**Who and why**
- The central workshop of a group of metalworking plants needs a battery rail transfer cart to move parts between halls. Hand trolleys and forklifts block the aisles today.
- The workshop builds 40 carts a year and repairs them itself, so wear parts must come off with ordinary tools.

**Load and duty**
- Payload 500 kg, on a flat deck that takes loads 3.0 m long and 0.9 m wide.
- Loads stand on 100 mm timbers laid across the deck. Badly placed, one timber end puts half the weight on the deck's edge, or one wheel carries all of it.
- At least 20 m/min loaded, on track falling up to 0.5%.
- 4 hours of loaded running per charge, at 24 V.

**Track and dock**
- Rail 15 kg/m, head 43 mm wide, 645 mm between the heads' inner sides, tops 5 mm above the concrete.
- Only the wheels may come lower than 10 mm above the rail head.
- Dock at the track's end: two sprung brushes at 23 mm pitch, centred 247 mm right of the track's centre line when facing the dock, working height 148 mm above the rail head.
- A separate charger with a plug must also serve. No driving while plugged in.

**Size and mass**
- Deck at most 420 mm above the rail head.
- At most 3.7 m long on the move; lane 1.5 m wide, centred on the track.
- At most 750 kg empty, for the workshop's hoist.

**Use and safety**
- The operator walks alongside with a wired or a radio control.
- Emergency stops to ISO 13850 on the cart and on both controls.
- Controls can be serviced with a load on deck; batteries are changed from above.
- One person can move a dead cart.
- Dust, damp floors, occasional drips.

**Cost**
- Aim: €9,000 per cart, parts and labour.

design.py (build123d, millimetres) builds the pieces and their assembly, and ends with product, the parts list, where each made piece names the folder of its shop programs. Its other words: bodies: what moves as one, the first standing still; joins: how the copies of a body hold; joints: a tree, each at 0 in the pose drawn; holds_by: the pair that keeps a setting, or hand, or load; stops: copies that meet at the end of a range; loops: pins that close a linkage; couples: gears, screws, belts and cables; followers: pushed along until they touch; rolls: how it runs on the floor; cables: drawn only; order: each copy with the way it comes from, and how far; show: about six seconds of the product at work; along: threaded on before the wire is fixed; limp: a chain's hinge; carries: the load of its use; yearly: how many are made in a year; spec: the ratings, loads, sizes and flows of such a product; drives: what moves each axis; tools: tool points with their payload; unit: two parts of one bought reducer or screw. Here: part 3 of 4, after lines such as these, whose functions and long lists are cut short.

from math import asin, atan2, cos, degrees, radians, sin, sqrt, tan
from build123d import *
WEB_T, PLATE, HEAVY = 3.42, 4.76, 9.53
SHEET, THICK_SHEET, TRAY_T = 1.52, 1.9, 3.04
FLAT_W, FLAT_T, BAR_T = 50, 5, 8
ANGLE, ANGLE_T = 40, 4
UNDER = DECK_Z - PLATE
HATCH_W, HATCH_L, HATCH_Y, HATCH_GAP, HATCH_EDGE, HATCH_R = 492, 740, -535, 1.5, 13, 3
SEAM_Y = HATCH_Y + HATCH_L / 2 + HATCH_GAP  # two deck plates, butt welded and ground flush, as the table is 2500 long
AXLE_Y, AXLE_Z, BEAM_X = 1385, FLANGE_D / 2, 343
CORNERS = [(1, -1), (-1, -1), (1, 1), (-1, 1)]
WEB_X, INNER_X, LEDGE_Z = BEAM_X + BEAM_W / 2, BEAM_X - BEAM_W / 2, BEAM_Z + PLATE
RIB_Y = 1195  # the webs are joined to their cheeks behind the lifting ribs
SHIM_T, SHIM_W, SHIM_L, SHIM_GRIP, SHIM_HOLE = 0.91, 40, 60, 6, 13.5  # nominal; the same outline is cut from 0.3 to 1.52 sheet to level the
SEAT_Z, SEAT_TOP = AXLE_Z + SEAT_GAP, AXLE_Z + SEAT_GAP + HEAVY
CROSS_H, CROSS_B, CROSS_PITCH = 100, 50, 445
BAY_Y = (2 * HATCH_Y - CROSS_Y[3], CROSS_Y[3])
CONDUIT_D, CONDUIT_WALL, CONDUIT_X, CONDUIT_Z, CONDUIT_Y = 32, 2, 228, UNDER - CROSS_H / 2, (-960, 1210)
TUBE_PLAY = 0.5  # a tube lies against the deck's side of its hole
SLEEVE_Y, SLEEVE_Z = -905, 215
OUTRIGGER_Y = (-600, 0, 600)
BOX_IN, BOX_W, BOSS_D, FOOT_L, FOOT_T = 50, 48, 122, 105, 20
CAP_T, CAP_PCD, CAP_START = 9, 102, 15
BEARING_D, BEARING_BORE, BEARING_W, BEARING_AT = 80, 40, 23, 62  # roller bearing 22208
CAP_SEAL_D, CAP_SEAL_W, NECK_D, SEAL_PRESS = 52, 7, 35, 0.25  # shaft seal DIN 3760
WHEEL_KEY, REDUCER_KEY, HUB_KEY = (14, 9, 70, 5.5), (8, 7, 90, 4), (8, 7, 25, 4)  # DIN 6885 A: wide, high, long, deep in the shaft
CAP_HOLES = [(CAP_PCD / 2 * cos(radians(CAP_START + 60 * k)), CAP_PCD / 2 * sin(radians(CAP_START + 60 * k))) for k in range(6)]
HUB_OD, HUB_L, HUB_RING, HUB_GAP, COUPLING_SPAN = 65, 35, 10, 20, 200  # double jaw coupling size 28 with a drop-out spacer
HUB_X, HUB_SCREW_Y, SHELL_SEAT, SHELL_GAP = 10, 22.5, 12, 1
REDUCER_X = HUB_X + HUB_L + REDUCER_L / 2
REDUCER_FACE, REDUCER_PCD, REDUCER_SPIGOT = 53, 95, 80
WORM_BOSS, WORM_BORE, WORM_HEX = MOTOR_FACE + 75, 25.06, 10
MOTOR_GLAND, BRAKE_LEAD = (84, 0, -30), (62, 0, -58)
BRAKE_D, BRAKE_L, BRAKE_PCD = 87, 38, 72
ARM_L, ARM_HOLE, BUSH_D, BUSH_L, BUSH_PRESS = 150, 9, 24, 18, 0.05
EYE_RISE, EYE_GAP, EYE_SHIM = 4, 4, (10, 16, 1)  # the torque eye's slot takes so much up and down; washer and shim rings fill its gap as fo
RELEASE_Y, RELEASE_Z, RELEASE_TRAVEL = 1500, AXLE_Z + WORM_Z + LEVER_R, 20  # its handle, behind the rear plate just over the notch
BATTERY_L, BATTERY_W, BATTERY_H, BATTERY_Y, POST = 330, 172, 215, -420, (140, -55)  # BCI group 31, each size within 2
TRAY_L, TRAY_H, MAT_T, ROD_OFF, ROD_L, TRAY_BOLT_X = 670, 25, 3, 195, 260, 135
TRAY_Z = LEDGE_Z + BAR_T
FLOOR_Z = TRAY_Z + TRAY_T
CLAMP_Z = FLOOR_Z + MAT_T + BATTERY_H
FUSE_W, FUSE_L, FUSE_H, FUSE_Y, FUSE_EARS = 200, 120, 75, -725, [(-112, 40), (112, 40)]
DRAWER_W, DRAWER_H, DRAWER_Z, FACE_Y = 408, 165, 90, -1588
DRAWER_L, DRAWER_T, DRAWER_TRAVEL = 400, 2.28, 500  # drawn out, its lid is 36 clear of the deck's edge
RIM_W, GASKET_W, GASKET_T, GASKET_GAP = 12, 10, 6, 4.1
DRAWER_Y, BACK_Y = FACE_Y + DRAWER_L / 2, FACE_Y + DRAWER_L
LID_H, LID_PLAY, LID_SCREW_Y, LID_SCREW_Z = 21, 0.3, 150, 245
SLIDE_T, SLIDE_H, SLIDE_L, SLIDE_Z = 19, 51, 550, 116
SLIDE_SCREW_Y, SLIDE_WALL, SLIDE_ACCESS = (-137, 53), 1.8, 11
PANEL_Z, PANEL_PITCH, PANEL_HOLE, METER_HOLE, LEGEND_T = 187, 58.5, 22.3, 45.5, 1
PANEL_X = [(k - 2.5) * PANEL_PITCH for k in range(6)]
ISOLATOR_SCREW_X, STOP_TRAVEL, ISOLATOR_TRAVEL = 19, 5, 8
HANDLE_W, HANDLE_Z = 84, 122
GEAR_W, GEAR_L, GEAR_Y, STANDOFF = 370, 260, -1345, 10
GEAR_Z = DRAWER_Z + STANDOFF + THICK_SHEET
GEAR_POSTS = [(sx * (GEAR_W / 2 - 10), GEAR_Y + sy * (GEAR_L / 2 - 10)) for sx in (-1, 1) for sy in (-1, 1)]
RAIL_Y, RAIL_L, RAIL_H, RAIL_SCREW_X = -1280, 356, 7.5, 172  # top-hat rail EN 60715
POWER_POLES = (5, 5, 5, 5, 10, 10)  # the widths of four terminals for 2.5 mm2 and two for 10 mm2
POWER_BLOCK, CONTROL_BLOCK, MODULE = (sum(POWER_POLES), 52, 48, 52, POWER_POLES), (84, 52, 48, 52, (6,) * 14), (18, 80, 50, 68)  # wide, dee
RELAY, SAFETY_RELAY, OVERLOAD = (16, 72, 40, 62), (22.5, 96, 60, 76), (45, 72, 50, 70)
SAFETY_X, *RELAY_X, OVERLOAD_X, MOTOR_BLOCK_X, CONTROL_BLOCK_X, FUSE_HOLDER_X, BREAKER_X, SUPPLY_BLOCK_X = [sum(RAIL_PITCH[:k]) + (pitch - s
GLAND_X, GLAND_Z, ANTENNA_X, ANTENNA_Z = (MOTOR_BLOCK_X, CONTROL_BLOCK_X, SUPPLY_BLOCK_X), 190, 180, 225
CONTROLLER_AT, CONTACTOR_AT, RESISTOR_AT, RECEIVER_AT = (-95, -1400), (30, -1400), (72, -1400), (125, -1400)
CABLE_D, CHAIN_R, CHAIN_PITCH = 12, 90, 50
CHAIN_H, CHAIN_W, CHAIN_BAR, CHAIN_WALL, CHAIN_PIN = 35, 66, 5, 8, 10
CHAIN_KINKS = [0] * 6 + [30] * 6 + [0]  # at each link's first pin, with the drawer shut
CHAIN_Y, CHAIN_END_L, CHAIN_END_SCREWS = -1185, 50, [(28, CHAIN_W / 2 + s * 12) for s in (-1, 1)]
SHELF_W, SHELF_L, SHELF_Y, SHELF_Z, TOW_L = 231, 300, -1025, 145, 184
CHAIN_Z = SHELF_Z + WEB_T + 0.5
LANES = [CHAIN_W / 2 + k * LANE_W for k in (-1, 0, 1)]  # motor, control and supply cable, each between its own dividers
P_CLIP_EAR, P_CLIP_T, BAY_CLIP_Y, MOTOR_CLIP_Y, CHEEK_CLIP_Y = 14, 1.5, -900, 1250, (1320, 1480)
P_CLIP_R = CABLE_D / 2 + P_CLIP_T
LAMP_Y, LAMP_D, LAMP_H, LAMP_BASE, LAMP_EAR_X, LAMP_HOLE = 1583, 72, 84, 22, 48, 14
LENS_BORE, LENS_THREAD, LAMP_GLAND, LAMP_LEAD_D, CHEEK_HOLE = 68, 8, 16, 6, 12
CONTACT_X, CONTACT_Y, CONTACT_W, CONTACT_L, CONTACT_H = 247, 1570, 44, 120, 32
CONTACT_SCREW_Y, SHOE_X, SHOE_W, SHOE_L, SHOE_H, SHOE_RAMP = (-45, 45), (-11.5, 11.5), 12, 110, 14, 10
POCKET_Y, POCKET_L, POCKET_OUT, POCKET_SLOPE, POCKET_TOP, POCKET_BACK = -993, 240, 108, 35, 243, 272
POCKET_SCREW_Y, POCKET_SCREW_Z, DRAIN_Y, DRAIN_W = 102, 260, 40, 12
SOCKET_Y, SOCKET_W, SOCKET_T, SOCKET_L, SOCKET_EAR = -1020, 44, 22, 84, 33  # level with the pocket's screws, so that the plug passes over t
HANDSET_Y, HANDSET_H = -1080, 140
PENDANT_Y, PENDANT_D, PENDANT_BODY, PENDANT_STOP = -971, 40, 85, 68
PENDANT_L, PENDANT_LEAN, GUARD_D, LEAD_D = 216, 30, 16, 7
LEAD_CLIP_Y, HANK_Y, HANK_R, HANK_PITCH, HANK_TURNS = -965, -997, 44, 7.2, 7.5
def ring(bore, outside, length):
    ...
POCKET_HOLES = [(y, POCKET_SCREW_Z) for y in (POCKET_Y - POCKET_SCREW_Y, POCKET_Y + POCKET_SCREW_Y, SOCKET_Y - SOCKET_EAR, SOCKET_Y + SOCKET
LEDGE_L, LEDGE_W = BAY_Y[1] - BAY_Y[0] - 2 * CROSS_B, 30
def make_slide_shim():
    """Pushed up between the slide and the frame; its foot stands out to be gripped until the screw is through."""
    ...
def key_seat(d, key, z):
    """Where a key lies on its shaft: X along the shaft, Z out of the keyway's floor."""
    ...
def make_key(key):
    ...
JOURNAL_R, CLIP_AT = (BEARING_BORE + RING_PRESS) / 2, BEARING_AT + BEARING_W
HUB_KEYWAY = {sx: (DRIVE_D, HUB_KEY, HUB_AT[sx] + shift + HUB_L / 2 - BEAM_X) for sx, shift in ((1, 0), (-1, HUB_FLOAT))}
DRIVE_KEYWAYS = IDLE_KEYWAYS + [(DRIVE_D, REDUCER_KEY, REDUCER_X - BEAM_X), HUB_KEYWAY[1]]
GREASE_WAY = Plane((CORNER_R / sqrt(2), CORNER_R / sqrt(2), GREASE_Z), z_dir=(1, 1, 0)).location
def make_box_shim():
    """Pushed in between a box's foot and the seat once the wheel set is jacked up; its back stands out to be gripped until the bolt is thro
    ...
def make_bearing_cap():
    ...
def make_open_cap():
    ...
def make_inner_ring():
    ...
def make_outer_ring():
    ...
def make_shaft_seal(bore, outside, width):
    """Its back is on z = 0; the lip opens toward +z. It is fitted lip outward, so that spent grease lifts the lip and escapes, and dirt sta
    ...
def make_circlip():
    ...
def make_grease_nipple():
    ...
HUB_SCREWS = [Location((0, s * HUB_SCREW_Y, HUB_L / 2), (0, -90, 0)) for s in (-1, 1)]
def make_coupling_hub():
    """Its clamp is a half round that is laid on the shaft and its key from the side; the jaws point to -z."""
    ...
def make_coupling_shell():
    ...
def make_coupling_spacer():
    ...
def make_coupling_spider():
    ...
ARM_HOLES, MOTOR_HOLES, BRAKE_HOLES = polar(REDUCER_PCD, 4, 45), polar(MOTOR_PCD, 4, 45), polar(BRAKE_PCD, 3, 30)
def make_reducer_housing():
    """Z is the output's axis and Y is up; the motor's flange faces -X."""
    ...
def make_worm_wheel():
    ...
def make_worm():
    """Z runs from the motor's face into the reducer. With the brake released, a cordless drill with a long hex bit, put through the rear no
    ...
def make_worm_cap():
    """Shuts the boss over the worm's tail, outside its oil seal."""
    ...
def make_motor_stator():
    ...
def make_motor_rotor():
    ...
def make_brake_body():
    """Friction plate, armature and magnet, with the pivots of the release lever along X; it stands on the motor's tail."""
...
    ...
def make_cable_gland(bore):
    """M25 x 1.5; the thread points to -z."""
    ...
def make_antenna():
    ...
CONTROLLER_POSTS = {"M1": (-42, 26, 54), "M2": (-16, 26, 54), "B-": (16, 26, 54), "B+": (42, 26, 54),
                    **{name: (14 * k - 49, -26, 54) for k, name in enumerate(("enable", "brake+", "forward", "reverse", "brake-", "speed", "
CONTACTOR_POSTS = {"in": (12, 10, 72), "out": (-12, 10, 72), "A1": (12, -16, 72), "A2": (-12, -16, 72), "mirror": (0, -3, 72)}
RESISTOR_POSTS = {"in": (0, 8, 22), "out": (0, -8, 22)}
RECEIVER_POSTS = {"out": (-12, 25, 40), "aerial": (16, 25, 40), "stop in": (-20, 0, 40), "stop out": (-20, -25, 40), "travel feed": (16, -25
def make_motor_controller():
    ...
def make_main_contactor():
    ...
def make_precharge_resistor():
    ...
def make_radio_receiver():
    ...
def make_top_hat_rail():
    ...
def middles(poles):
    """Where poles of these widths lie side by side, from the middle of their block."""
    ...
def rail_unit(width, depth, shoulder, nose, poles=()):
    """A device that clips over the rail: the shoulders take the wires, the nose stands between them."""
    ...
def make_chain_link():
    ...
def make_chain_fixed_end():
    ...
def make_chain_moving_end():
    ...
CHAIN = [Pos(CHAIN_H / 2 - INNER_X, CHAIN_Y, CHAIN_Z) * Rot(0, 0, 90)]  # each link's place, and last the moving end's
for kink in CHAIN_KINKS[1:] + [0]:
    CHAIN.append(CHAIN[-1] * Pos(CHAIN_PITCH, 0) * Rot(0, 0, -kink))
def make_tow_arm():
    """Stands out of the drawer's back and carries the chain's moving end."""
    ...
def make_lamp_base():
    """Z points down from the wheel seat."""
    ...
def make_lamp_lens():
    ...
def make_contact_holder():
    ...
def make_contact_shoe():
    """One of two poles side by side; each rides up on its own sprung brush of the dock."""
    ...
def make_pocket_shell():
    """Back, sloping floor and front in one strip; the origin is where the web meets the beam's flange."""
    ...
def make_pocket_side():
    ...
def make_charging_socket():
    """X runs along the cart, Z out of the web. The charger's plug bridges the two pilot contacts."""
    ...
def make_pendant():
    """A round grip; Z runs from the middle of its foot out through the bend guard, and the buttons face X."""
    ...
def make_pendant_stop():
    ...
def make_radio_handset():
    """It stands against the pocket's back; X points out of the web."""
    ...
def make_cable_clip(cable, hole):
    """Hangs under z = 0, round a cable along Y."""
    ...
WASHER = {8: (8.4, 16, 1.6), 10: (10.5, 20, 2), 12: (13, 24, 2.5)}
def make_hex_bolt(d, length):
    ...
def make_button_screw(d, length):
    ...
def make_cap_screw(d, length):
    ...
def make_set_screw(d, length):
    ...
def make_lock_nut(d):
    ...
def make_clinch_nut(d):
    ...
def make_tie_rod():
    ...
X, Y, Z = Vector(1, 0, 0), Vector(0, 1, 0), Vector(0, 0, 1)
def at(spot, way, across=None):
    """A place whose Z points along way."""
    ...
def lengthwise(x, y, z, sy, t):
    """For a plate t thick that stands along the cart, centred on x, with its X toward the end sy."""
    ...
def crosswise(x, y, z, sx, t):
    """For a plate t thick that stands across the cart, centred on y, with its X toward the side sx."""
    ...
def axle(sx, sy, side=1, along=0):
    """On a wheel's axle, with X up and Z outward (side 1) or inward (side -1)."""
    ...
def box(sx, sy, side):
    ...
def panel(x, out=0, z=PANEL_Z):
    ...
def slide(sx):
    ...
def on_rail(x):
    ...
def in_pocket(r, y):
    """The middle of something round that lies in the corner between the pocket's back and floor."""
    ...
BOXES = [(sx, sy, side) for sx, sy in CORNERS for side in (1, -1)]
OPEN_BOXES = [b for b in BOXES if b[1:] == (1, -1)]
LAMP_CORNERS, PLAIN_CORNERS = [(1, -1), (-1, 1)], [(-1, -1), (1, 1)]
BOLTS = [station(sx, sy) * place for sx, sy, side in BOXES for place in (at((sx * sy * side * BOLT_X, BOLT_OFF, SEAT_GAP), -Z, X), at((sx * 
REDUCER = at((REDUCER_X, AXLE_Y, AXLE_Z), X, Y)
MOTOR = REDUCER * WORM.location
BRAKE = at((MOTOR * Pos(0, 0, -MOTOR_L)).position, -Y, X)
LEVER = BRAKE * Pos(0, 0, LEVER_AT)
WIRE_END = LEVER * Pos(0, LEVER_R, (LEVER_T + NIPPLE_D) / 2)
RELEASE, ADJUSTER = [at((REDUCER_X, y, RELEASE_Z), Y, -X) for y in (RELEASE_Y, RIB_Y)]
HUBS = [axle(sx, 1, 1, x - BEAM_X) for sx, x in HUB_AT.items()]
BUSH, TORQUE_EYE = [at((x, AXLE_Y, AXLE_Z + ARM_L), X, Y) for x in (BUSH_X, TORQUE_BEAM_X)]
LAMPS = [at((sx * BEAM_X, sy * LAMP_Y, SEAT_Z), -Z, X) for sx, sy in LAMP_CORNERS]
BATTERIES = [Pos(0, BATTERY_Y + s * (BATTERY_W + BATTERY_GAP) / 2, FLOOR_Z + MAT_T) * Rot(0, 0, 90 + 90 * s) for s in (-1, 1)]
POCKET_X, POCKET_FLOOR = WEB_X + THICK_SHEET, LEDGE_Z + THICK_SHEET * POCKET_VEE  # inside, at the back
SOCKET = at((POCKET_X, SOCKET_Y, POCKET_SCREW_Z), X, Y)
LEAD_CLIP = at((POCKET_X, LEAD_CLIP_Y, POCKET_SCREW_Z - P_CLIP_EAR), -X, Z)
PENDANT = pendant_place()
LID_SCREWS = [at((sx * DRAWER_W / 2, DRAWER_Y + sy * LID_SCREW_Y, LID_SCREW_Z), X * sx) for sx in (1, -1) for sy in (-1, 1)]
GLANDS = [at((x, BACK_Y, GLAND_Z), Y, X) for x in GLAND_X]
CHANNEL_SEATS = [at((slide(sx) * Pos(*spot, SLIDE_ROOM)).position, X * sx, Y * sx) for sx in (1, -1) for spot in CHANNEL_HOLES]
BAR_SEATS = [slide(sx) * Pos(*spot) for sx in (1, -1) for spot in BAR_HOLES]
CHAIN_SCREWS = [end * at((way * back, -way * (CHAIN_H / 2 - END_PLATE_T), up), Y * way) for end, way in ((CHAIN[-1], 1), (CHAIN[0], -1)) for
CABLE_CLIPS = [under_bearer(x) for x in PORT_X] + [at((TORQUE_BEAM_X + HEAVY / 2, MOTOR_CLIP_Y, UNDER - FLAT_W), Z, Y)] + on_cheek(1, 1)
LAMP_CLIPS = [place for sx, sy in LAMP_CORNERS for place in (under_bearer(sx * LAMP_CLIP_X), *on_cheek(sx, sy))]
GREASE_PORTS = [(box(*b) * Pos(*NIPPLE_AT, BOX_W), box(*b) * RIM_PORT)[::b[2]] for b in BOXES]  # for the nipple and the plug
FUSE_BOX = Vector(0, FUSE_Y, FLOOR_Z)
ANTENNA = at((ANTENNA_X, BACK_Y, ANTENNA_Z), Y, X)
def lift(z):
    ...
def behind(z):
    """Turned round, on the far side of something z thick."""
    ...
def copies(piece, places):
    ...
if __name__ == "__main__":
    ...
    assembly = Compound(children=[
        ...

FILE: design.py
        *copies(make_inner_ring(), [axle(*b, BEARING_AT) for b in BOXES]),  # Bearing inner ring
        *copies(make_outer_ring(), [axle(*b, BEARING_AT) for b in BOXES]),  # Bearing outer ring
        *copies(make_circlip(), [axle(*b, CLIP_AT) for b in BOXES]),  # Circlip
        *copies(make_bearing_cap(), [box(*b) * lift(BOX_W) for b in BOXES if b not in OPEN_BOXES]),  # Bearing cap
        *copies(make_open_cap(), [box(*b) * lift(BOX_W) for b in OPEN_BOXES]),  # Open cap
        *copies(make_shaft_seal(NECK_D, CAP_SEAL_D, CAP_SEAL_W), [box(*b) * lift(BOX_W + CAP_T - CAP_SEAL_W) for b in OPEN_BOXES]),  # Cap seal
        *copies(make_hex_bolt(6, 20), [box(*b) * Pos(x, y, BOX_W + CAP_T) for b in BOXES for x, y in CAP_HOLES]),  # Cap bolt
        *copies(make_grease_nipple(), [used for used, _ in GREASE_PORTS]),  # Grease nipple
        *copies(make_set_screw(6, 5), [spare * lift(-0.5) for _, spare in GREASE_PORTS]),  # Port plug
        *copies(make_set_screw(5, 4), [box(*b) * GREASE_WAY * lift(-0.5) for b in BOXES]),  # Grease plug
        *copies(make_box_shim(), BOLTS),  # Box shim
        *copies(make_hex_bolt(12, 45), [place * lift(SHIM_T + FOOT_T + WASHER[12][2]) for k, place in enumerate(BOLTS) if k % 4]),  # Box bolt
        *copies(make_hex_bolt(12, 55), [place * lift(SHIM_T + FOOT_T + WASHER[12][2]) for place in BOLTS[::4]]),  # Long box bolt
        *copies(ring(*WASHER[12]), [place * lift(SHIM_T + FOOT_T) for place in BOLTS] + [place * behind(HEAVY) for place in BOLTS[::4]]),  # Box washer
        *copies(make_lock_nut(12), [place * behind(HEAVY + WASHER[12][2]) for place in BOLTS[::4]]),  # Box nut

        *copies(make_key(REDUCER_KEY), [axle(1, 1) * key_seat(*DRIVE_KEYWAYS[1]).location]),  # Reducer key
        *copies(make_key(HUB_KEY), [axle(sx, 1) * key_seat(*HUB_KEYWAY[sx]).location for sx in (1, -1)]),  # Hub key
        *copies(make_coupling_hub(), HUBS),  # Coupling hub
        *copies(make_coupling_shell(), HUBS),  # Coupling shell
        *copies(make_cap_screw(8, 25), [hub * place * lift(SHELL_SEAT) for hub in HUBS for place in HUB_SCREWS]),  # Hub screw
        *copies(make_coupling_spider(), [hub * lift(-HUB_RING - HUB_GAP / 2) for hub in HUBS]),  # Coupling spider
        HUBS[0] * lift(-COUPLING_SPAN / 2) * make_coupling_spacer(),  # Coupling spacer-1
        REDUCER * make_reducer_housing(),  # Reducer housing-1
        axle(1, 1, 1, REDUCER_X - BEAM_X) * make_worm_wheel(),  # Worm wheel-1
        MOTOR * make_worm(),  # Worm-1
        MOTOR * lift(WORM_BOSS) * make_worm_cap(),  # Worm cap-1
        MOTOR * make_motor_stator(),  # Motor stator-1
        MOTOR * make_motor_rotor(),  # Motor rotor-1
        *copies(make_hex_bolt(6, 16), [MOTOR * Pos(x, y, 8) for x, y in MOTOR_HOLES]),  # Motor bolt
        BRAKE * make_brake_body(),  # Brake body-1
        LEVER * make_brake_lever(),  # Brake lever-1
        BRAKE * make_brake_disc(),  # Brake disc-1
        *copies(make_cap_screw(4, 45), [BRAKE * Pos(x, y, BRAKE_L) for x, y in BRAKE_HOLES]),  # Brake screw
        RELEASE * make_release_head(),  # Release head-1
        RELEASE * make_release_handle(),  # Release handle-1
        WIRE_END * make_release_nipple(),  # Release nipple-1
        RELEASE * behind(PLATE) * make_ring_nut(12, 18, 6),  # Release nut-1
        ADJUSTER * make_release_adjuster(),  # Release adjuster-1
        *copies(make_ring_nut(6, 10, 3.2), [ADJUSTER, ADJUSTER * behind(PLATE)]),  # Adjuster nut
        REDUCER * lift(REDUCER_FACE) * make_torque_arm(),  # Torque arm-1
        *copies(make_hex_bolt(8, 20), [REDUCER * Pos(x, y, REDUCER_FACE + HEAVY) for x, y in ARM_HOLES]),  # Arm bolt
        BUSH * make_torque_bush(),  # Torque bush-1
        BUSH * behind(BUSH_L / 2 + WASHER[10][2]) * make_hex_bolt(10, 50),  # Torque bolt-1
        *copies(ring(*WASHER[10]), [BUSH * behind(BUSH_L / 2), TORQUE_EYE * lift(HEAVY), TORQUE_EYE * behind(0)]),  # Torque washer
        *copies(ring(*EYE_SHIM), [BUSH * lift(BUSH_L / 2 + k * EYE_SHIM[2]) for k in (0, 1)]),  # Torque shim
        TORQUE_EYE * lift(HEAVY + WASHER[10][2]) * make_lock_nut(10),  # Torque nut-1

        Pos(0, HATCH_Y, TRAY_Z) * make_battery_tray(),  # Battery tray-1
        *copies(make_clinch_nut(5), [Pos(x, y, FLOOR_Z) * behind(TRAY_T) for x, y in FUSE_SCREWS]),  # Tray clinch nut
        *copies(ring(*WASHER[8]), [Pos(x, y, FLOOR_Z) for x, y in TRAY_BOLTS + RODS] + [Pos(x, y, CLAMP_Z + BAR_T) for x, y in RODS]),  # Tray washer
        *copies(make_hex_bolt(8, 16), [Pos(x, y, FLOOR_Z + WASHER[8][2]) for x, y in TRAY_BOLTS]),  # Tray bolt
        *copies(make_battery_stop(), [at((0, BATTERY_Y + s * STOP_Y, FLOOR_Z + LEDGE_W / 2), Y * s, X) for s in (-1, 1)]),  # Battery stop
        Pos(0, BATTERY_Y, FLOOR_Z) * make_battery_mat(),  # Battery mat-1
        *copies(make_battery(), BATTERIES),  # Battery
        at((0, BATTERY_Y, CLAMP_Z), Z, Y) * make_battery_clamp(),  # Battery clamp-1
        *copies(make_tie_rod(), [Pos(x, y, LEDGE_Z + ROD_L) for x, y in RODS]),  # Tie rod
        *copies(make_lock_nut(8), [Pos(x, y, z + WASHER[8][2]) for z in (FLOOR_Z, CLAMP_Z + BAR_T) for x, y in RODS]),  # Rod nut
        Pos(FUSE_BOX) * make_fuse_box(),  # Fuse box-1

        Pos(0, DRAWER_Y, DRAWER_Z) * make_drawer_box(),  # Drawer box-1
        *copies(make_drawer_side(), [lengthwise(sx * (DRAWER_W - DRAWER_T) / 2, DRAWER_Y, DRAWER_Z, 1, DRAWER_T) for sx in (1, -1)]),  # Drawer side
        Pos(0, DRAWER_Y, DRAWER_Z + DRAWER_H - DRAWER_T) * make_drawer_rim(),  # Drawer rim-1
        at((CHAIN[-1].position.X - CHAIN_H / 2, BACK_Y + TOW_L / 2, CHAIN_Z + (CHAIN_W - ANGLE) / 2), Y, -X) * make_tow_arm(),  # Tow arm-1
        at((0, DRAWER_Y, LID_Z), -Z, X) * make_drawer_lid(),  # Drawer lid-1
        Pos(0, DRAWER_Y, LID_Z - SHEET - GASKET_T) * make_lid_gasket(),  # Lid gasket-1
        *copies(make_clinch_nut(4), [place * behind(DRAWER_T) for place in LID_SCREWS] + [Pos(x, y, GEAR_Z) * behind(THICK_SHEET) for x, y in GEAR_SCREWS + RAIL_SCREWS]),  # Clinch nut
        *copies(make_clinch_nut(5), [place * behind(DRAWER_T) for place in BAR_SEATS]),  # Slide clinch nut
        *copies(ring(4, 7.1, STANDOFF), [Pos(x, y, DRAWER_Z) for x, y in GEAR_POSTS]),  # Standoff
        Pos(0, GEAR_Y, GEAR_Z - THICK_SHEET) * make_gear_plate(),  # Gear plate-1
        *copies(make_slide_channel(), [slide(sx) for sx in (1, -1)]),  # Slide channel
        *copies(make_slide_bar(), [slide(sx) for sx in (1, -1)]),  # Slide bar
        slide(-1) * Pos(-SLIDE_L / 2, 12, 10) * make_slide_lever(),  # Slide lever-1
        panel(0, 0, HANDLE_Z) * make_handle(),  # Handle-1

        panel(PANEL_X[0]) * make_battery_meter(),  # Battery meter-1
        panel(PANEL_X[0]) * behind(DRAWER_T) * make_meter_ring(),  # Meter ring-1
        *copies(make_legend_plate(), [panel(x) for x in PANEL_X[1:5]]),  # Legend plate
        panel(PANEL_X[1], LEGEND_T) * make_pilot_lamp(15),  # Buzzer-1
        panel(PANEL_X[2], LEGEND_T) * make_pilot_lamp(13),  # Power lamp-1
        *copies(make_ring_nut(22, 27, 6), [panel(x) * behind(DRAWER_T) for x in PANEL_X[1:3]]),  # Panel nut
        panel(PANEL_X[3], LEGEND_T) * make_selector_head(),  # Selector head-1
        panel(PANEL_X[3], LEGEND_T) * make_selector_knob(),  # Selector knob-1
        panel(PANEL_X[4], LEGEND_T) * make_stop_head(),  # Emergency stop head-1
        panel(PANEL_X[4], LEGEND_T) * make_stop_button(),  # Emergency stop button-1
        *copies(make_contact_block(), [panel(x, -DRAWER_T) for x in PANEL_X[3:5]]),  # Contact block
        panel(PANEL_X[5], -DRAWER_T) * make_isolator_case(),  # Isolator switch-1
        panel(PANEL_X[5], -DRAWER_T) * make_isolator_plunger(),  # Isolator plunger-1
        panel(PANEL_X[5], -DRAWER_T) * make_isolator_knob(),  # Isolator knob-1
        Pos(*CONTROLLER_AT, GEAR_Z) * make_motor_controller(),  # Motor controller-1
        Pos(*CONTACTOR_AT, GEAR_Z) * make_main_contactor(),  # Main contactor-1
        Pos(*RESISTOR_AT, GEAR_Z) * make_precharge_resistor(),  # Precharge resistor-1
        Pos(*RECEIVER_AT, GEAR_Z) * make_radio_receiver(),  # Radio receiver-1
        on_rail(0) * make_top_hat_rail(),  # Top-hat rail-1
        *copies(rail_unit(*POWER_BLOCK), [on_rail(MOTOR_BLOCK_X), on_rail(SUPPLY_BLOCK_X)]),  # Power terminals
        on_rail(CONTROL_BLOCK_X) * rail_unit(*CONTROL_BLOCK),  # Control terminals-1
        on_rail(SAFETY_X) * rail_unit(*SAFETY_RELAY),  # Safety relay-1
        *copies(rail_unit(*RELAY), [on_rail(x) for x in RELAY_X]),  # Relay
        on_rail(OVERLOAD_X) * rail_unit(*OVERLOAD),  # Overload relay-1
        on_rail(FUSE_HOLDER_X) * rail_unit(*MODULE),  # Control fuse-1
        on_rail(BREAKER_X) * rail_unit(*MODULE),  # Circuit breaker-1
        *copies(make_cable_gland(CABLE_D), GLANDS + [Pos(FUSE_BOX + spot) for spot in FUSE_PORTS]),  # Cable gland
        *copies(make_ring_nut(25, 32, 6), [place * behind(DRAWER_T) for place in GLANDS]),  # Gland nut
        ANTENNA * make_antenna(),  # Antenna-1
        ANTENNA * behind(DRAWER_T) * make_ring_nut(8, 13, 4),  # Antenna nut-1
        *copies(make_button_screw(4, 8), [Pos(x, y, GEAR_Z + 3) for x, y in GEAR_SCREWS] + [Pos(x, y, GEAR_Z + 1) for x, y in RAIL_SCREWS] + [Pos(x, y, GEAR_Z) for x, y in GEAR_POSTS]
                + [panel(PANEL_X[5] + s * ISOLATOR_SCREW_X) for s in (-1, 1)] + [place * lift(LID_PLAY + SHEET) for place in LID_SCREWS]
                + CHAIN_SCREWS + [place * Pos(P_CLIP_EAR, 0) * behind(P_CLIP_T) for place in CABLE_CLIPS + LAMP_CLIPS]),  # Thread-locked screw
        *copies(make_button_screw(5, 8), [place * lift(SLIDE_WALL) for place in BAR_SEATS] + [panel(s * HANDLE_W / 2, 0, HANDLE_Z) * behind(DRAWER_T) for s in (-1, 1)]),  # Slide screw
        *copies(make_slide_shim(), CHANNEL_SEATS),  # Slide shim
        *copies(make_button_screw(5, 10), [place * behind(SLIDE_WALL) for place in CHANNEL_SEATS]),  # Runner screw
        CHAIN[0] * make_chain_fixed_end(),  # Chain fixed end-1
        *copies(make_chain_link(), CHAIN[:-1]),  # Chain link
        CHAIN[-1] * make_chain_moving_end(),  # Chain moving end-1
        *copies(make_cable_clip(CABLE_D, 4.5), CABLE_CLIPS),  # Cable clip
        *copies(make_cable_clip(LAMP_LEAD_D, 4.5), LAMP_CLIPS),  # Lamp lead clip

        *copies(make_lamp_base(), LAMPS),  # Warning lamp base
        *copies(make_lamp_lens(), [place * lift(LAMP_BASE) for place in LAMPS]),  # Warning lamp lens
        Pos(CONTACT_X, CONTACT_Y, SEAT_Z) * make_contact_holder(),  # Contact holder-1
        *copies(make_contact_shoe(), [Pos(CONTACT_X + x, CONTACT_Y, SEAT_Z - CONTACT_H) for x in SHOE_X]),  # Contact shoe
        *copies(make_cap_screw(5, 12), [place * Pos(s * LAMP_EAR_X, 0, 4) for place in LAMPS for s in (-1, 1)] + [at((CONTACT_X, CONTACT_Y + y, SEAT_Z - 4), -Z) for y in CONTACT_SCREW_Y]
                + [Pos(x, y, FLOOR_Z + 4) for x, y in FUSE_SCREWS]),  # Fitting screw
        Pos(WEB_X, POCKET_Y, LEDGE_Z) * make_pocket_shell(),  # Pocket shell-1
        *copies(make_pocket_side(), [crosswise(WEB_X, POCKET_Y + s * (POCKET_L - THICK_SHEET) / 2, LEDGE_Z, 1, THICK_SHEET) for s in (-1, 1)]),  # Pocket side
        SOCKET * make_charging_socket(),  # Charging socket-1
        *copies(make_cap_screw(6, 16), [at((POCKET_X + out, y, z), X) for (y, z), out in zip(POCKET_HOLES, (0, 0, 4, 4, P_CLIP_T))]),  # Pocket screw
        LEAD_CLIP * make_cable_clip(LEAD_D, 6.6),  # Lead clip-1
        PENDANT * make_pendant(),  # Pendant-1
        PENDANT * at((PENDANT_D / 2 + 3, 0, PENDANT_STOP), X) * make_pendant_stop(),  # Pendant stop-1
        Pos(POCKET_X, HANDSET_Y, POCKET_FLOOR) * make_radio_handset(),  # Radio handset-1
    ])


# ======== Bodies, joins and order of assembly

def some(name, *numbers):
    return [f"{name}-{k}" for k in numbers]


def span(name, first, last):
    return some(name, *range(first, last + 1))


def put(names, way=None, travel=60):
    return {"put": [names] if isinstance(names, str) else names, **({"from": list(way), "travel": travel} if way else {})}


def lead_in(names, *moves):
    """The way in, as straight moves from the place outward."""
    return {**put(names), "path": [list(move) for move in moves]}


def from_below(name, aside):
    return lead_in(name, *[move for move in (Y * aside[1], X * aside[0]) if move.length], Z * -340)


def group(name, *steps):
    return {"group": name, "steps": list(steps)}


SEATS = {1: "Lamp seat-1", 2: "Wheel seat-1", 3: "Wheel seat-2", 4: "Lamp seat-2"}
SHAFTS = {1: "Idle shaft-1", 2: "Idle shaft-2", 3: "Drive shaft-1", 4: "Short drive shaft-1"}
WEBS = {1: ["Pocket web-1", "Sleeve web-1"], -1: some("Beam web", 1, 2)}  # outer, inner
SKIRTS, DECKS, ENDS = {1: "Rating skirt-1", -1: "Skirt-1"}, {-1: "Front deck-1", 1: "Rear deck-1"}, {-1: "End plate-1", 1: "End plate-2"}
CAPS = dict(zip([b for b in BOXES if b not in OPEN_BOXES] + OPEN_BOXES, span("Bearing cap", 1, 6) + span("Open cap", 1, 2)))
CROSS_MEMBERS = ["Cross member-1", "Hatch bearer-1", "Hatch bearer-2", *span("Cross member", 2, 4)]
RAIL_UNITS = ["Safety relay-1", *span("Relay", 1, 4), "Overload relay-1", "Power terminals-1", "Control terminals-1", "Control fuse-1", "Circuit breaker-1", "Power terminals-2"]
LINKS = range(1, len(CHAIN_KINKS) + 1)


def turning(c):
    """What turns with wheel c."""
    return [f"Wheel-{c}", SHAFTS[c], f"Wheel key-{c}", f"Wheel spacer-{c}", *some("Bearing inner ring", 2 * c - 1, 2 * c), *some("Circlip", 2 * c - 1, 2 * c)]


def welds():
    """MAG fillet welds, but for the ground butt seam of the deck and the TIG seams of pocket and drawer."""
    pairs = [("Front deck-1", "Rear deck-1"), ("Torque beam-1", "Rear deck-1"), ("Torque beam-1", "Cross member-4"), ("Torque beam-1", "End plate-2"), ("Deck stiffener-1", "Front deck-1"), ("Deck stiffener-1", "Cross member-1")]
    pairs += [(f"Deck stiffener-{k}", other) for k in range(2, 6) for other in ("Rear deck-1", CROSS_MEMBERS[k])]
    pairs += [(member, DECKS[1 if k > 1 else -1]) for k, member in enumerate(CROSS_MEMBERS)] + [(ENDS[sy], DECKS[sy]) for sy in (-1, 1)]
    pairs += [("Cable sleeve-1", web) for web in WEBS[1]] + [("Pocket shell-1", side) for side in some("Pocket side", 1, 2)] + [("Battery tray-1", stop) for stop in some("Battery stop", 1, 2)]
    pairs += [("Hatch-1", rib) for rib in some("Hatch rib", 1, 2)] + list(zip(span("Small weld nut", 1, 9), some("Hatch bearer", 1, 1, 2, 2) + 5 * ["Pocket web-1"]))
    pairs += [("Release bracket-1", "Rear deck-1"), ("Chain shelf-1", WEBS[-1][1]), ("Tow arm-1", "Drawer box-1"), ("Drawer box-1", "Drawer rim-1")] + [(side, other) for side in some("Drawer side", 1, 2) for other in ("Drawer box-1", "Drawer rim-1")]
    for k, sx in enumerate((1, -1)):
        outer, inner = WEBS[sx]
        pairs += [(plate, deck) for plate in (outer, inner, SKIRTS[sx]) for deck in DECKS.values()] + [(f"Beam flange-{k + 1}", web) for web in WEBS[sx]]
        pairs += [(diaphragm, web) for diaphragm in span("Diaphragm", 3 * k + 1, 3 * k + 3) for web in WEBS[sx]]
        pairs += [(rib, other) for rib, y in zip(span("Outrigger", 3 * k + 1, 3 * k + 3), OUTRIGGER_Y) for other in (outer, DECKS[1 if y > SEAM_Y else -1])]
        pairs += [(member, inner) for member in CROSS_MEMBERS] + [(f"Conduit-{k + 1}", member) for member in CROSS_MEMBERS[1:]]
        pairs += [(f"Hatch ledge-{k + 1}", inner)] + [(bearer, f"Beam flange-{k + 1}") for bearer in span("Tray bearer", 1, 3)]
        pairs += [(f"Drawer hanger-{k + 1}", SEATS[k + 1]), (f"Drawer runner-{k + 1}", f"Beam flange-{k + 1}"), (f"Drawer runner-{k + 1}", SEATS[k + 1])]
    for c, (sx, sy) in enumerate(CORNERS, 1):
        for plate, web in zip(("Cheek", "Inner cheek"), WEBS[sx]):
            pairs += [(f"{plate}-{c}", other) for other in (DECKS[sy], web, SEATS[c], f"Flange toe-{c}", ENDS[sy])]
        pairs += [(nut, SEATS[c]) for nut in span("Weld nut", 3 * c - 2, 3 * c)]
        pairs += [(f"Flange toe-{c}", SEATS[c]), (SEATS[c], ENDS[sy]), (f"Lifting rib-{c}", WEBS[sx][0]), (f"Lifting rib-{c}", DECKS[sy]), (f"Lifting rib-{c}", f"Beam flange-{1 if sx > 0 else 2}")]
        pairs += [(f"Axle rib-{c}", f"Cheek-{c}"), (f"Axle rib-{c}", SEATS[c]), (f"Knee rib-{c}", f"Lifting rib-{c}"), (f"Knee rib-{c}", SEATS[c]), (SKIRTS[sx], f"Lifting rib-{c}")]
    return [[a, b, "weld"] for a, b in pairs]


def presses():
    pairs = [(f"{name}-{c}", SHAFTS[c]) for name in ("Wheel", "Wheel spacer") for c in SHAFTS] + [(f"Bearing inner ring-{b}", SHAFTS[(b + 1) // 2]) for b in range(1, 9)] + [(f"Box seal-{b}", f"Bearing box-{b}") for b in range(1, 9)]
    pairs += [(f"Cap seal-{k}", f"Open cap-{k}") for k in (1, 2)] + [(post, "Drawer box-1") for post in span("Standoff", 1, 4)] + [("Torque bush-1", "Torque arm-1")]
    pairs += list(zip(span("Slide clinch nut", 1, 4) + span("Clinch nut", 1, 14), 2 * some("Drawer side", 1, 1, 2, 2) + 10 * ["Gear plate-1"])) + [(nut, "Battery tray-1") for nut in span("Tray clinch nut", 1, 2)]
    pairs += list(zip(span("Conduit bush", 1, 6), some("Conduit", 1, 1, 2, 2) + some("Cable sleeve", 1, 1)))
    return [[a, b, "press"] for a, b in pairs]


def frame_steps():
    """The frame is welded lying on its deck, so most plates come from below; it is painted before the rating plate goes on."""
    # The hatch's weld nuts are tacked with the hatch screwed on, the drawer's hangers and runners on a spacer bar, and the two seats of an axle
    # bolted to one machined bar that holds them square and in line; the steps show none of these
    steps = [put("Front deck-1"), put("Rear deck-1", Y), put([WEBS[1][1], WEBS[-1][1]], -Z, 320), put(span("Diaphragm", 1, 6), -Z, 320), put(WEBS[-1][0], -Z, 320),
             group("pocket web", put(WEBS[1][0]), put(span("Small weld nut", 5, 9), -X, 20)), put("@pocket web", -Z, 320), put("Cable sleeve-1", X, 240),
             put(span("Cheek", 1, 4) + span("Inner cheek", 1, 4), -Z, 340), put(CROSS_MEMBERS, -Z, 320), put(span("Hatch ledge", 1, 2), -Z, 320), put(span("Deck stiffener", 1, 5) + ["Torque beam-1", "Release bracket-1"], -Z, 320),
             *[lead_in(nuts, Z * -10, Y * out, Z * -320) for nuts, out in ((span("Small weld nut", 1, 2), 40), (span("Small weld nut", 3, 4), -40))], put(span("Conduit", 1, 2), Y, 2700),
             put("Chain shelf-1", -Z, 100), put(span("Tray bearer", 1, 3), -Z), put(span("Beam flange", 1, 2), -Z)]
    for c, (sx, sy) in enumerate(CORNERS, 1):
        steps += [group(f"seat {c}", put(SEATS[c]), put(some("Weld nut", 3 * c - 2, 3 * c), Y * -sy, 20), put(f"Weld nut-{3 * c - 1}", Z, 20)), put(f"@seat {c}", -Z, 220), put(f"Flange toe-{c}", -Z),
                  put([f"Lifting rib-{c}", f"Axle rib-{c}"], X * sx, 90), put(f"Knee rib-{c}", X * sx, 90)]
    return steps + [put(span("Outrigger", 1, 3), X, 90), put(span("Outrigger", 4, 6), -X, 90), put("End plate-1", -Y), put("End plate-2", Y), put(SKIRTS[1], X), put(SKIRTS[-1], -X), put(span("Drawer hanger", 1, 2), -Z, 200),
                    lead_in("Drawer runner-1", X * -20, Z * -140), lead_in("Drawer runner-2", X * 20, Z * -140),
                    put("Rating plate-1", X), put(span("Rivet", 1, 4), X, 20), *[from_below(f"Conduit bush-{k}", way) for k, way in enumerate([(-30, -20), (-30, 20), (30, -20), (30, 20)], 1)],
                    lead_in("Conduit bush-5", X * -70, Z * -240), put("Conduit bush-6", X, 90), from_below("Grommet-1", (-30, -20)), from_below("Grommet-2", (30, -20)),
                    *[from_below(f"Lamp grommet-{k}", (-60 * sx, 0)) for k, (sx, _) in enumerate(LAMP_CORNERS, 1)]]


def wheel_set(c):
    sx, sy = CORNERS[c - 1]
    steps = [put(SHAFTS[c]), put(f"Wheel key-{c}", Z, 20), put(f"Wheel-{c}", X * sx, 150), put(f"Wheel spacer-{c}", X * sx)]
    for b, side in ((2 * c - 1, 1), (2 * c, -1)):
        way, cap, driven = X * (sx * side), CAPS[sx, sy, side], (sx, sy, side) in OPEN_BOXES
        far, (in_face, in_rim) = 320 if driven else 60, (f"Grease nipple-{b}", f"Port plug-{b}")[::side]
        steps += [group(f"box {b}", put(f"Bearing box-{b}"), put(f"Box seal-{b}", -way, 20), put(in_face, way, 20), put(in_rim, (0, sy, -1), 20), put(f"Grease plug-{b}", (0, -sy, 1), 20)), put(f"@box {b}", way, far),
                  put([f"Bearing inner ring-{b}", f"Bearing outer ring-{b}"], way, far), put(f"Circlip-{b}", way, far)]
        steps += [group(f"cap {b}", put(cap), put(f"Cap seal-{c - 2}", way, 20)), put(f"@cap {b}", way, far)] if driven else [put(cap, way)]
        steps += [put(span("Cap bolt", 6 * b - 5, 6 * b), way, 25)]
    return steps


def bolted(c):
    """Wheel set c stands on its jack while each shim and then its bolt go in; the four are tightened with the wheel at gauge."""
    boxes, out = (2 * c - 1, 2 * c), Y * CORNERS[c - 1][1]
    top, side = [2 * b - 1 for b in boxes], [2 * b for b in boxes]
    return [put(some("Box shim", *top), out), put(some("Box washer", *top), -Z, 20), put([f"Long box bolt-{c}", f"Box bolt-{3 * c - 1}"], -Z),
            put(some("Box shim", *side), -Z), put(some("Box washer", *side), out, 20), put(some("Box bolt", 3 * c - 2, 3 * c), out),
            *[lead_in(name, Z * 24, X * (100 * CORNERS[c - 1][0])) for name in (f"Box washer-{16 + c}", f"Box nut-{c}")]]


def driven_wheel():
    return group("rear right wheel", *wheel_set(3), put("Reducer key-1", Z, 20),
                 group("gear motor", put(["Reducer housing-1", "Worm wheel-1", "Worm-1", "Worm cap-1"]), put(["Motor stator-1", "Motor rotor-1"], -Y), lead_in(some("Motor bolt", 1, 4), Y * 17, X * 40), lead_in(some("Motor bolt", 2, 3), Y * 17, X * -40),
                       put(["Brake body-1", "Brake lever-1", "Brake disc-1"], -Y), put(span("Brake screw", 1, 3), -Y),
                       group("arm", put("Torque arm-1"), put("Torque bush-1", X, 20)), put("@arm", X), put(span("Arm bolt", 1, 4), X, 25)),
                 put("@gear motor", -X, 180), put("Hub key-1", Z, 20))


def coupling():
    """It is laid on the two shafts once both wheel sets are bolted fast, pushed up to the reducer, and clamped where its other hub then lies."""
    return [group("coupling", put("Coupling spacer-1"), *[put(f"Coupling {part}-{k}", X * sx) for k, sx in ((1, 1), (2, -1)) for part in ("spider", "hub")]),
            lead_in("@coupling", Z * 25, Y * 90, Z * -240), put(span("Coupling shell", 1, 2), -Z), put(span("Hub screw", 1, 4), -Z, 40)]


def locked(first, last):
    return span("Thread-locked screw", first, last)


def drawer():
    gear = group("gear plate", put("Gear plate-1"), put(span("Clinch nut", 5, 14), -Z, 20), put("Top-hat rail-1", Z), *[put(unit, X, 360) for unit in RAIL_UNITS],
                 put(["Motor controller-1", "Main contactor-1", "Precharge resistor-1", "Radio receiver-1"], Z), put(locked(1, 10), Z, 20))
    sides = [step for k, sx in ((1, 1), (2, -1)) for step in (group(f"side {k}", put(f"Drawer side-{k}"), put(span("Clinch nut", 2 * k - 1, 2 * k) + span("Slide clinch nut", 2 * k - 1, 2 * k), X * -sx, 20)), put(f"@side {k}", X * sx))]
    return group("drawer", put("Drawer box-1"), put(span("Standoff", 1, 4), -Z, 20), *sides, put("Drawer rim-1", Z), put("Tow arm-1", Y), put("Chain moving end-1", X), put(locked(21, 22), X, 40),
                 put("Handle-1", -Y), put(span("Slide screw", 5, 6), Y, 20), put(span("Cable gland", 1, 3) + ["Antenna-1"], Y), put(span("Gland nut", 1, 3) + ["Antenna nut-1"], -Y, 20),
                 put(span("Legend plate", 1, 4), -Y), put(["Battery meter-1", "Buzzer-1", "Power lamp-1"], -Y), put(["Selector head-1", "Selector knob-1"], -Y), put(["Emergency stop head-1", "Emergency stop button-1"], -Y),
                 put(["Meter ring-1", *span("Panel nut", 1, 2), *span("Contact block", 1, 2)], Y), put(["Isolator switch-1", "Isolator plunger-1"], Y), put(locked(15, 16), -Y, 20), put("Isolator knob-1", -Y),
                 gear, put("@gear plate", Z, 180), put(locked(11, 14), Z, 20), group("lid", put("Drawer lid-1"), put("Lid gasket-1", -Z)), put("@lid", Z), put(locked(17, 18), X, 20), put(locked(19, 20), -X, 20))


def slides():
    """Each is shimmed to the drawer's measured width and screwed on from inside."""
    steps = []
    for k, sx, parts in ((1, 1, []), (2, -1, ["Slide lever-1"])):
        steps += [from_below([f"Slide channel-{k}", f"Slide bar-{k}", *parts], (-30 * sx, 0)), put(span("Slide shim", 3 * k - 2, 3 * k), -Z), put(span("Runner screw", 3 * k - 2, 3 * k), X * -sx, 40)]
    return steps


def fittings():
    """What is screwed to the painted frame while the drawer and the wheel sets are still out of the way."""
    steps = [from_below("Chain fixed end-1", (100, -20)), put(locked(23, 24), X, 40)]
    hatch, below, right, left = (Z * -30, Y * 80, Z * 200), (Z * -340,), (X * -55, Z * -340), (X * 55, Z * -340)
    for clips, first, way in ((span("Cable clip", 1, 2), 25, hatch), (["Cable clip-3"], 27, below), (span("Cable clip", 4, 5), 28, right),
                              (["Lamp lead clip-1"], 30, below), (span("Lamp lead clip", 2, 3), 31, right), (["Lamp lead clip-4"], 33, hatch), (span("Lamp lead clip", 5, 6), 34, left)):
        steps += [lead_in(clips, *way), lead_in(locked(first, first + len(clips) - 1), *way)]
    return steps + [from_below(["Release head-1", "Release handle-1"], (0, 65)), from_below("Release nut-1", (0, -60)),
                    group("adjuster", put("Release adjuster-1"), put("Adjuster nut-1", -Y, 30)), from_below("@adjuster", (0, 30)), from_below("Adjuster nut-2", (0, -70))]


def order():
    return [*frame_steps(), *fittings(), *slides(), drawer(), put("@drawer", -Y, 700), put(span("Slide screw", 1, 2), X, 40), put(span("Slide screw", 3, 4), -X, 40),
            group("front right wheel", *wheel_set(1)), put("@front right wheel", (0, -0.3, -1), 300), *bolted(1), group("front left wheel", *wheel_set(2)), put("@front left wheel", (0, -0.3, -1), 300), *bolted(2),
            driven_wheel(), put("@rear right wheel", (0, 0.3, -1), 340), *bolted(3),
            *[lead_in(name, Y * 150, Z * -320) for name in ("Torque washer-3", *span("Torque shim", 1, 2))],
            *[lead_in(name, X * out, Y * 150, Z * -320) for name, out in (("Torque washer-1", -170), ("Torque bolt-1", -170), ("Torque washer-2", 19), ("Torque nut-1", 17))], from_below("Release nipple-1", (0, -40)),
            group("rear left wheel", *wheel_set(4), put("Hub key-2", Z, 20)), put("@rear left wheel", (0, 0.3, -1), 300), *bolted(4), *coupling(),
            put(["Warning lamp base-1", "Warning lamp lens-1"], -Z), put(["Warning lamp base-2", "Warning lamp lens-2"], -Z), put(["Contact holder-1", "Contact shoe-1", "Contact shoe-2"], -Z), put(span("Fitting screw", 1, 6), -Z, 45),
            group("pocket", put("Pocket shell-1"), put("Pocket side-1", -Y), put("Pocket side-2", Y)), put("@pocket", X, 140), put(span("Pocket screw", 1, 2), X, 130),
            put("Charging socket-1", X, 140), put(span("Pocket screw", 3, 4), X, 130), lead_in("Lead clip-1", X * 15, Z * 6, X * 120), put("Pocket screw-5", X, 130),
            lead_in(["Pendant-1", "Pendant stop-1"], Z * 34, Vector(135, 0, 220)),
            {**put("Radio handset-1", (sin(radians(22)), 0, cos(radians(22))), 260), "turn": {"at": [WEB_X + 130, HANDSET_Y, POCKET_FLOOR], "axis": [0, 1, 0], "angle": 22}},
            group("tray", put("Battery tray-1"), put(span("Battery stop", 1, 2), Z), put(span("Tray clinch nut", 1, 2), -Z, 20)), put("@tray", Z, 320), put(span("Tray washer", 1, 8), Z, 20), put(span("Tray bolt", 1, 6), Z, 20), put(span("Tie rod", 1, 2), Z, 320), put(span("Rod nut", 1, 2), Z, 260),
            group("fuse box", put("Fuse box-1"), put(span("Cable gland", 4, 5), Z, 20)), put("@fuse box", Z, 320), put(span("Fitting screw", 7, 8), Z, 20),
            *[{**put(f"Chain link-{k}"), "in_place": "threaded"} for k in LINKS], put("Battery mat-1", Z, 320), put("Battery-1", Z, 320), put("Battery-2", Z, 320), put("Battery clamp-1", Z, 90),
            put(span("Tray washer", 9, 10), Z, 20), put(span("Rod nut", 3, 4), Z, 20), group("hatch", put("Hatch-1"), put(span("Hatch rib", 1, 2), -Z)), put("@hatch", Z), put(span("Hatch screw", 1, 4), Z, 20)]


# ======== Cables

def lead(d, colour, *points, body="frame", bend=3.2):
    """A cable along straight runs between the points; its bends have a radius of so many diameters."""
    line = [Vector(p) for p in points]
    ways = [(b - a).normalized() for a, b in zip(line, line[1:])]
    through = [(line[0], ways[0])]
    for p, a, b in zip(line[1:], ways, ways[1:]):
        back = bend * d * tan(radians(a.get_angle(b) / 2))
        through += [(p - a * back, a), (p + b * back, b)]
    return {"d": d, "finish": f"{colour} rubber", "through": [[body, list(p), list(way)] for p, way in through + [(line[-1], ways[-1])]]}


def draped(cable, points, end, way):
    """The cable hangs on in free curves through the points to its end."""
    line = [Vector(p) for p in (cable["through"][-1][1], *points, end)]
    cable["through"] += [["frame", list(p), list(((b - p).normalized() + (p - a).normalized()).normalized())] for a, p, b in zip(line, line[1:], line[2:])] + [["frame", list(end), list(way)]]
    return cable


def post(unit_at, spot):
    return Vector(*unit_at, GEAR_Z) + Vector(spot)


def screw_terminal(x, unit, side):
    """The top of a rail device's terminal, at its front (-1) or back (1)."""
    return Vector(x, RAIL_Y + side * unit[1] * 3 / 8, GEAR_Z + unit[2])


def jumper(d, colour, a, b, z):
    """A wire in the drawer that rises from one terminal to height z and drops onto the other."""
    return lead(d, colour, a, (a.X, a.Y, z), (b.X, b.Y, z), b, body="drawer")


def from_panel(d, colour, x, depth, b, z):
    """A wire from the back of a panel fitting, over the switchgear at height z."""
    y = FACE_Y + depth
    return lead(d, colour, (x, y, PANEL_Z), (x, y + 4 * d, PANEL_Z), (x, y + 4 * d, z), (b.X, b.Y, z), b, body="drawer")


def drawer_wiring():
    units = (CONTROLLER_AT, CONTROLLER_POSTS), (CONTACTOR_AT, CONTACTOR_POSTS), (RESISTOR_AT, RESISTOR_POSTS), (RECEIVER_AT, RECEIVER_POSTS)
    drive, coil, resistor, radio = [{name: post(place, spot) for name, spot in posts.items()} for place, posts in units]
    motor, supply = [[screw_terminal(x + dx, POWER_BLOCK, -1) for dx in middles(POWER_POLES)] for x in (MOTOR_BLOCK_X, SUPPLY_BLOCK_X)]
    control, control_back = [[screw_terminal(CONTROL_BLOCK_X + 6 * k - 39, CONTROL_BLOCK, side) for k in range(14)] for side in (-1, 1)]
    breaker, fuse = [[screw_terminal(x, MODULE, side) for side in (1, -1)] for x in (BREAKER_X, FUSE_HOLDER_X)]
    forward, reverse, dock, charging = [{name: screw_terminal(x + dx, RELAY, side) for name, dx, side in (("coil", 0, 1), ("in", 4, -1), ("out", -4, -1))} for x in RELAY_X]
    safety = {name: screw_terminal(SAFETY_X + 5.5 * k - 8.25, SAFETY_RELAY, side) for side, names in ((1, ("A2", "feed", "A1", "check")), (-1, ("enable", "brake in", "brake out", "coil"))) for k, name in enumerate(names)}
    heater, trip = [[screw_terminal(OVERLOAD_X + x, OVERLOAD, side) for side in (1, -1)] for x in (-10, 15)]
    stud, block = DRAWER_T - ISOLATOR_STUDS[0][2], DRAWER_T + 48
    return [
        from_panel(5.5, "red", PANEL_X[5] - 13, stud, supply[5], 235), from_panel(5.5, "red", PANEL_X[5] + 13, stud, breaker[0], 247), jumper(5.5, "red", breaker[1], coil["in"], 199),
        jumper(5.5, "red", coil["out"], drive["B+"], 192), jumper(5.5, "black", drive["B-"], supply[4], 220),
        jumper(2.5, "red", coil["in"] + X * 4.2, resistor["in"], 183), jumper(2.5, "red", resistor["out"], coil["out"] - Y * 4.2, 190),
        jumper(5.5, "red", drive["M1"], heater[1], 177), jumper(5.5, "red", heater[0], motor[4], 202), jumper(5.5, "black", drive["M2"], motor[5], 181),
        jumper(2.5, "red", drive["brake+"], safety["brake in"], 198), jumper(2.5, "red", safety["brake out"], motor[3], 232), jumper(2.5, "blue", drive["brake-"], motor[2], 192),
        jumper(2.5, "red", breaker[1] - X * 5, fuse[0], 188), jumper(2.5, "red", fuse[1] - X * 5, control[10], 192), jumper(2.5, "blue", supply[3], control[12], 182), jumper(2.5, "red", control_back[10], drive["logic"], 236),
        # The stop circuit; from the control terminals it runs out through the pendant and through the brake's release switch
        from_panel(2.5, "red", PANEL_X[4] + 8, block, fuse[1], 163), from_panel(2.5, "red", PANEL_X[4] - 8, block, control[8], 215), jumper(2.5, "red", control[2], charging["in"], 195),
        jumper(2.5, "red", charging["out"], trip[1], 224), jumper(2.5, "red", trip[0], control_back[2], 213), jumper(4, "grey", control_back[3], (motor[0] + motor[1]) / 2, 225),
        jumper(2.5, "red", control_back[4], radio["stop in"], 230), jumper(2.5, "red", radio["stop out"], safety["A1"], 209), jumper(2.5, "blue", safety["A2"], control[11], 246),
        jumper(2.5, "red", control_back[9], safety["feed"], 238), jumper(2.5, "red", safety["coil"], coil["A1"], 224), jumper(2.5, "blue", coil["A2"], drive["coil"], 203), jumper(4, "grey", coil["mirror"], safety["check"], 202),
        jumper(2.5, "red", safety["enable"], drive["enable"], 218), jumper(2.5, "red", drive["enable"] + X * 3, forward["in"], 186), jumper(2.5, "red", drive["enable"] + Y * 3, reverse["in"], 202),
        # Signals
        from_panel(4, "grey", PANEL_X[3] + 8, block, radio["travel feed"], 222), jumper(4, "grey", control[0], charging["coil"], 182), jumper(4, "grey", control_back[8], dock["coil"], 233),
        from_panel(4, "grey", PANEL_X[0], 42, control[4], 232), from_panel(4, "grey", PANEL_X[1], 40 - LEGEND_T, control[5], 231), from_panel(4, "grey", PANEL_X[2], 40 - LEGEND_T, control[6], 237), from_panel(4, "grey", PANEL_X[3] - 8, block, control[7], 213),
        jumper(4, "grey", radio["out"], control[9], 246), jumper(4, "grey", control[1], forward["coil"], 192), jumper(4, "grey", control[3], dock["in"], 244), jumper(4, "grey", dock["out"], reverse["coil"], 213),
        jumper(2.5, "red", forward["out"], drive["forward"], 210), jumper(2.5, "red", reverse["out"], drive["reverse"], 218), jumper(4, "grey", control[13], drive["speed"], 174),
        lead(3, "black", radio["aerial"], (radio["aerial"].X, radio["aerial"].Y, ANTENNA_Z), (ANTENNA_X, RAIL_Y, ANTENNA_Z), (ANTENNA_X, BACK_Y - 10, ANTENNA_Z), body="drawer"),
        *[lead(CABLE_D, "black", end, (end.X, end.Y, GLAND_Z), (end.X, BACK_Y + 26, GLAND_Z), body="drawer") for end in (screw_terminal(x, POWER_BLOCK, 1) for x in GLAND_X)]]


def gland(name):
    spot, way, _ = FUSE_GLANDS[name]
    return FUSE_BOX + Vector(spot) + Vector(way) * GLAND_L


def held(clip, d=CABLE_D):
    """The middle of the cable in a clip."""
    return (clip * lift(-d / 2 - P_CLIP_T)).position


def to_lamp(k, start, *way):
    """Through a clip in the bay, on to two clips on the inner cheek, and through its grommet beyond the wheel down to the lamp."""
    (sx, sy), (bay, first, _) = LAMP_CORNERS[k], [held(clip, LAMP_LEAD_D) for clip in LAMP_CLIPS[3 * k:3 * k + 3]]
    y, wide = sy * LAMP_Y, sx * (INNER_X - 26)
    return lead(LAMP_LEAD_D, "black", start, (bay.X, start.Y, start.Z), (bay.X, start.Y, bay.Z), (bay.X, BAY_Y[0] - 70, bay.Z), *way, first - Y * (20 * sy), (first.X, sy * (CHEEK_CLIP_Y[1] + 20), CONDUIT_Z),
                (wide, y - 45 * sy, CONDUIT_Z), (wide, y, CONDUIT_Z), (sx * BEAM_X, y, CONDUIT_Z), (sx * BEAM_X, y, SEAT_Z + LAMP_GLAND))


def to_pocket(d, colour, name, dy, dz, *way):
    start, y, z = gland(name), SLEEVE_Y + dy, SLEEVE_Z + dz
    return lead(d, colour, start, (start.X, start.Y, z), (INNER_X - 60, y, z), *way)


def to_socket(d, colour, name, dy, dz, x):
    return to_pocket(d, colour, name, dy, dz, (x, SLEEVE_Y + dy, SLEEVE_Z + dz), (x, SLEEVE_Y - 40, POCKET_SCREW_Z), (x, SOCKET_Y + SOCKET_W / 2, POCKET_SCREW_Z))


def pendant_lead():
    """From the sleeve through its clip, round a hank in the pocket and over the rim: 3 m beyond the clip."""
    clip, hank = held(LEAD_CLIP, LEAD_D), in_pocket(HANK_R + LEAD_D / 2 + 0.5, HANK_Y)
    cable = draped(to_pocket(LEAD_D, "black", "pendant", -6, 0, (POCKET_X, SLEEVE_Y - 6, SLEEVE_Z)), [(447, -923, 224), (440, -942, 241)], clip + Y * 6, -Y)
    cable["through"] += lead(LEAD_D, "black", clip - Y * 6, (clip.X, HANK_Y, clip.Z), (clip.X, HANK_Y, hank.Z + 20))["through"]
    for k in range(round(4 * HANK_TURNS) + 1):
        c, s = cos(radians(90 * k)), sin(radians(90 * k))
        cable["through"].append(["frame", list(hank - Vector(HANK_R * c, HANK_PITCH * k / 4, HANK_R * s)), [s, 0, -c]])
    return draped(cable, [(519, -1043, 215), (517, -1010, 234), (517, -960, 241), (524, -925, 252), (545, -898, 246), (552, -864, 200), (546, -851, 130), (574, -836, 81), (613, -851, 61),
                          (635, -893, 92), (607, -902, 129), (572, -875, 136), (560, -832, 140), (570, -803, 172), (576, -795, 215), (574, -803, 258), (565, -828, 287)],
                  (PENDANT * lift(PENDANT_L)).position, -Plane(PENDANT).z_dir)


def in_grommet(k, y):
    """Where cable k lies in the bundle of three that passes the first cross member."""
    turn = radians(90 + 120 * k)
    return Vector(7.2 * cos(turn) - CONDUIT_X, y, CONDUIT_Z - TUBE_PLAY + 7.2 * sin(turn))


def chain_cable(k, *onward):
    """From gland k of the drawer along lane k of the energy chain, clamped at both its ends, then up and back through the first cross member."""
    start, moving, fixed = Vector(GLAND_X[k], BACK_Y + 26, GLAND_Z), (CHAIN[-1] * Pos(CHAIN_END_L, 0, LANES[k])).position, (CHAIN[0] * Pos(-CHAIN_END_L, 0, LANES[k])).position
    (leaves, arrives), turn = ((16, 68), (65, 65), (88, 88))[k], fixed.Y - 39 - (2 - k) * (CABLE_D + 0.5)
    cable = lead(CABLE_D, "black", start, start + Y * leaves, (moving.X, start.Y + arrives, moving.Z), moving, body="drawer")
    cable["through"].append(["drawer", list(moving + Y * (CHAIN_END_L / 2)), list(Y)])
    cable["through"] += [[f"chain link {n}", list((CHAIN[n - 1] * Pos(CHAIN_PITCH / 2, 0, LANES[k])).position), list(-Plane(CHAIN[n - 1]).x_dir)] for n in LINKS[::-1]]
    cable["through"] += lead(CABLE_D, "black", fixed + Y * (CHAIN_END_L / 2), (fixed.X, turn, fixed.Z), in_grommet(k, turn), *onward)["through"]
    return cable


def release_cable():
    """The brake release's sheath, and the wire in it."""
    wire = lead(1.5, "grey", (RELEASE * lift(-RELEASE_TRAVEL - 12)).position, WIRE_END.position, body="release handle")
    return [lead(6, "black", (RELEASE * lift(-55)).position, (ADJUSTER * lift(26)).position), {**wire, "finish": "steel"}]

def frame_wiring():
    top, mouth, clip_z = CLAMP_Z + 9, CONDUIT_Y[0] - 25, UNDER - FLAT_W - P_CLIP_R
    front, back = [(place * Pos(*POST)).position.Y for place in BATTERIES]
    plus, minus, contacts, front_lamp, rear_lamp = map(gland, ("plus", "minus", "contacts", "front lamp", "rear lamp"))
    motor, brake, switch = (MOTOR * Pos(*MOTOR_GLAND)).position, (MOTOR * Pos(*BRAKE_LEAD)).position, (BRAKE * Pos(14, -BRAKE_D / 2 - 6, 12)).position
    inner, outer, bay_z, shoes = CONDUIT_X - 5, CONDUIT_X + 6, UNDER - CROSS_H - P_CLIP_R, Vector(CONTACT_X - CONTACT_W / 2, CONTACT_Y, SEAT_Z - CONTACT_H / 2)
    return [
        lead(9, "black", (POST[0], front + 11, top), (POST[0], back - 11, top)),
        lead(9, "red", (-POST[0], front - 11, top), (-POST[0], front - 60, top), (plus.X, plus.Y, top), plus),
        lead(9, "black", (11 - POST[0], back, top), (-70, back, top), (-70, front - 60, top), (minus.X, minus.Y, top), minus),
        *[chain_cable(k, in_grommet(k, y), (port.X, BAY_Y[0] - 30, bay_z), (port.X, FUSE_Y + port.Y, bay_z), FUSE_BOX + port - Z * PORT_DEPTH) for k, y, port in zip((1, 2), (-1120, -1160), FUSE_PORTS)],
        chain_cable(0, in_grommet(0, -1080), (-inner, mouth - 10, CONDUIT_Z), (-inner, MOTOR_CLIP_Y + 4, CONDUIT_Z), (0, MOTOR_CLIP_Y, clip_z), (motor.X + 45, MOTOR_CLIP_Y, clip_z), motor + X * 45, motor),
        lead(4, "black", brake, (brake.X + 8, brake.Y - 60, brake.Z), (brake.X + 8, BRAKE.position.Y - 10, brake.Z), (REDUCER_X + BRAKE_D / 2, BRAKE.position.Y - 10, brake.Z)),
        lead(4, "black", brake - Z * 10, (brake.X + 8, brake.Y - 60, brake.Z - 10), (brake.X + 8, switch.Y + 40, switch.Z), (brake.X + 8, switch.Y, switch.Z), switch), *release_cable(),
        lead(CABLE_D, "black", contacts, (outer, contacts.Y, contacts.Z), (outer, mouth - 20, contacts.Z), (outer, mouth - 20, CONDUIT_Z), (outer, CONDUIT_Y[1] + 25, CONDUIT_Z), held(CABLE_CLIPS[3]) - Y * 20, held(CABLE_CLIPS[4]) + Y * 30,
             (shoes.X - 42, shoes.Y, CONDUIT_Z - 45), shoes - X * 42, shoes),
        to_lamp(0, front_lamp, (CONDUIT_X, -RIB_Y + 70, CONDUIT_Z), (CONDUIT_X, -RIB_Y - 25, CONDUIT_Z)),
        to_lamp(1, rear_lamp, (-outer - 1, mouth - 15, CONDUIT_Z), (-outer - 1, CONDUIT_Y[1] + 25, CONDUIT_Z)),
        to_socket(6, "red", "charge plus", 2, 6.5, 478), to_socket(6, "black", "charge minus", 2, -6.5, 468), to_socket(4, "black", "pilot", 8, 0, 488), pendant_lead()]


# ======== Product

def made(folder, material="mild steel S235", finish="#e3e6e6 paint", **more):
    return {"folder": folder, "material": material, "finish": finish, **more}


def unit(name, finish, grams, material="steel", **more):
    return {"bought": name, "finish": finish, "material": material, "grams": grams, **more}


def thread(male, d, pitch, start, end, spots=((0, 0),)):
    return [{"male": male, "d": d, "pitch": pitch, "from": [x, y, start], "to": [x, y, end]} for x, y in spots]
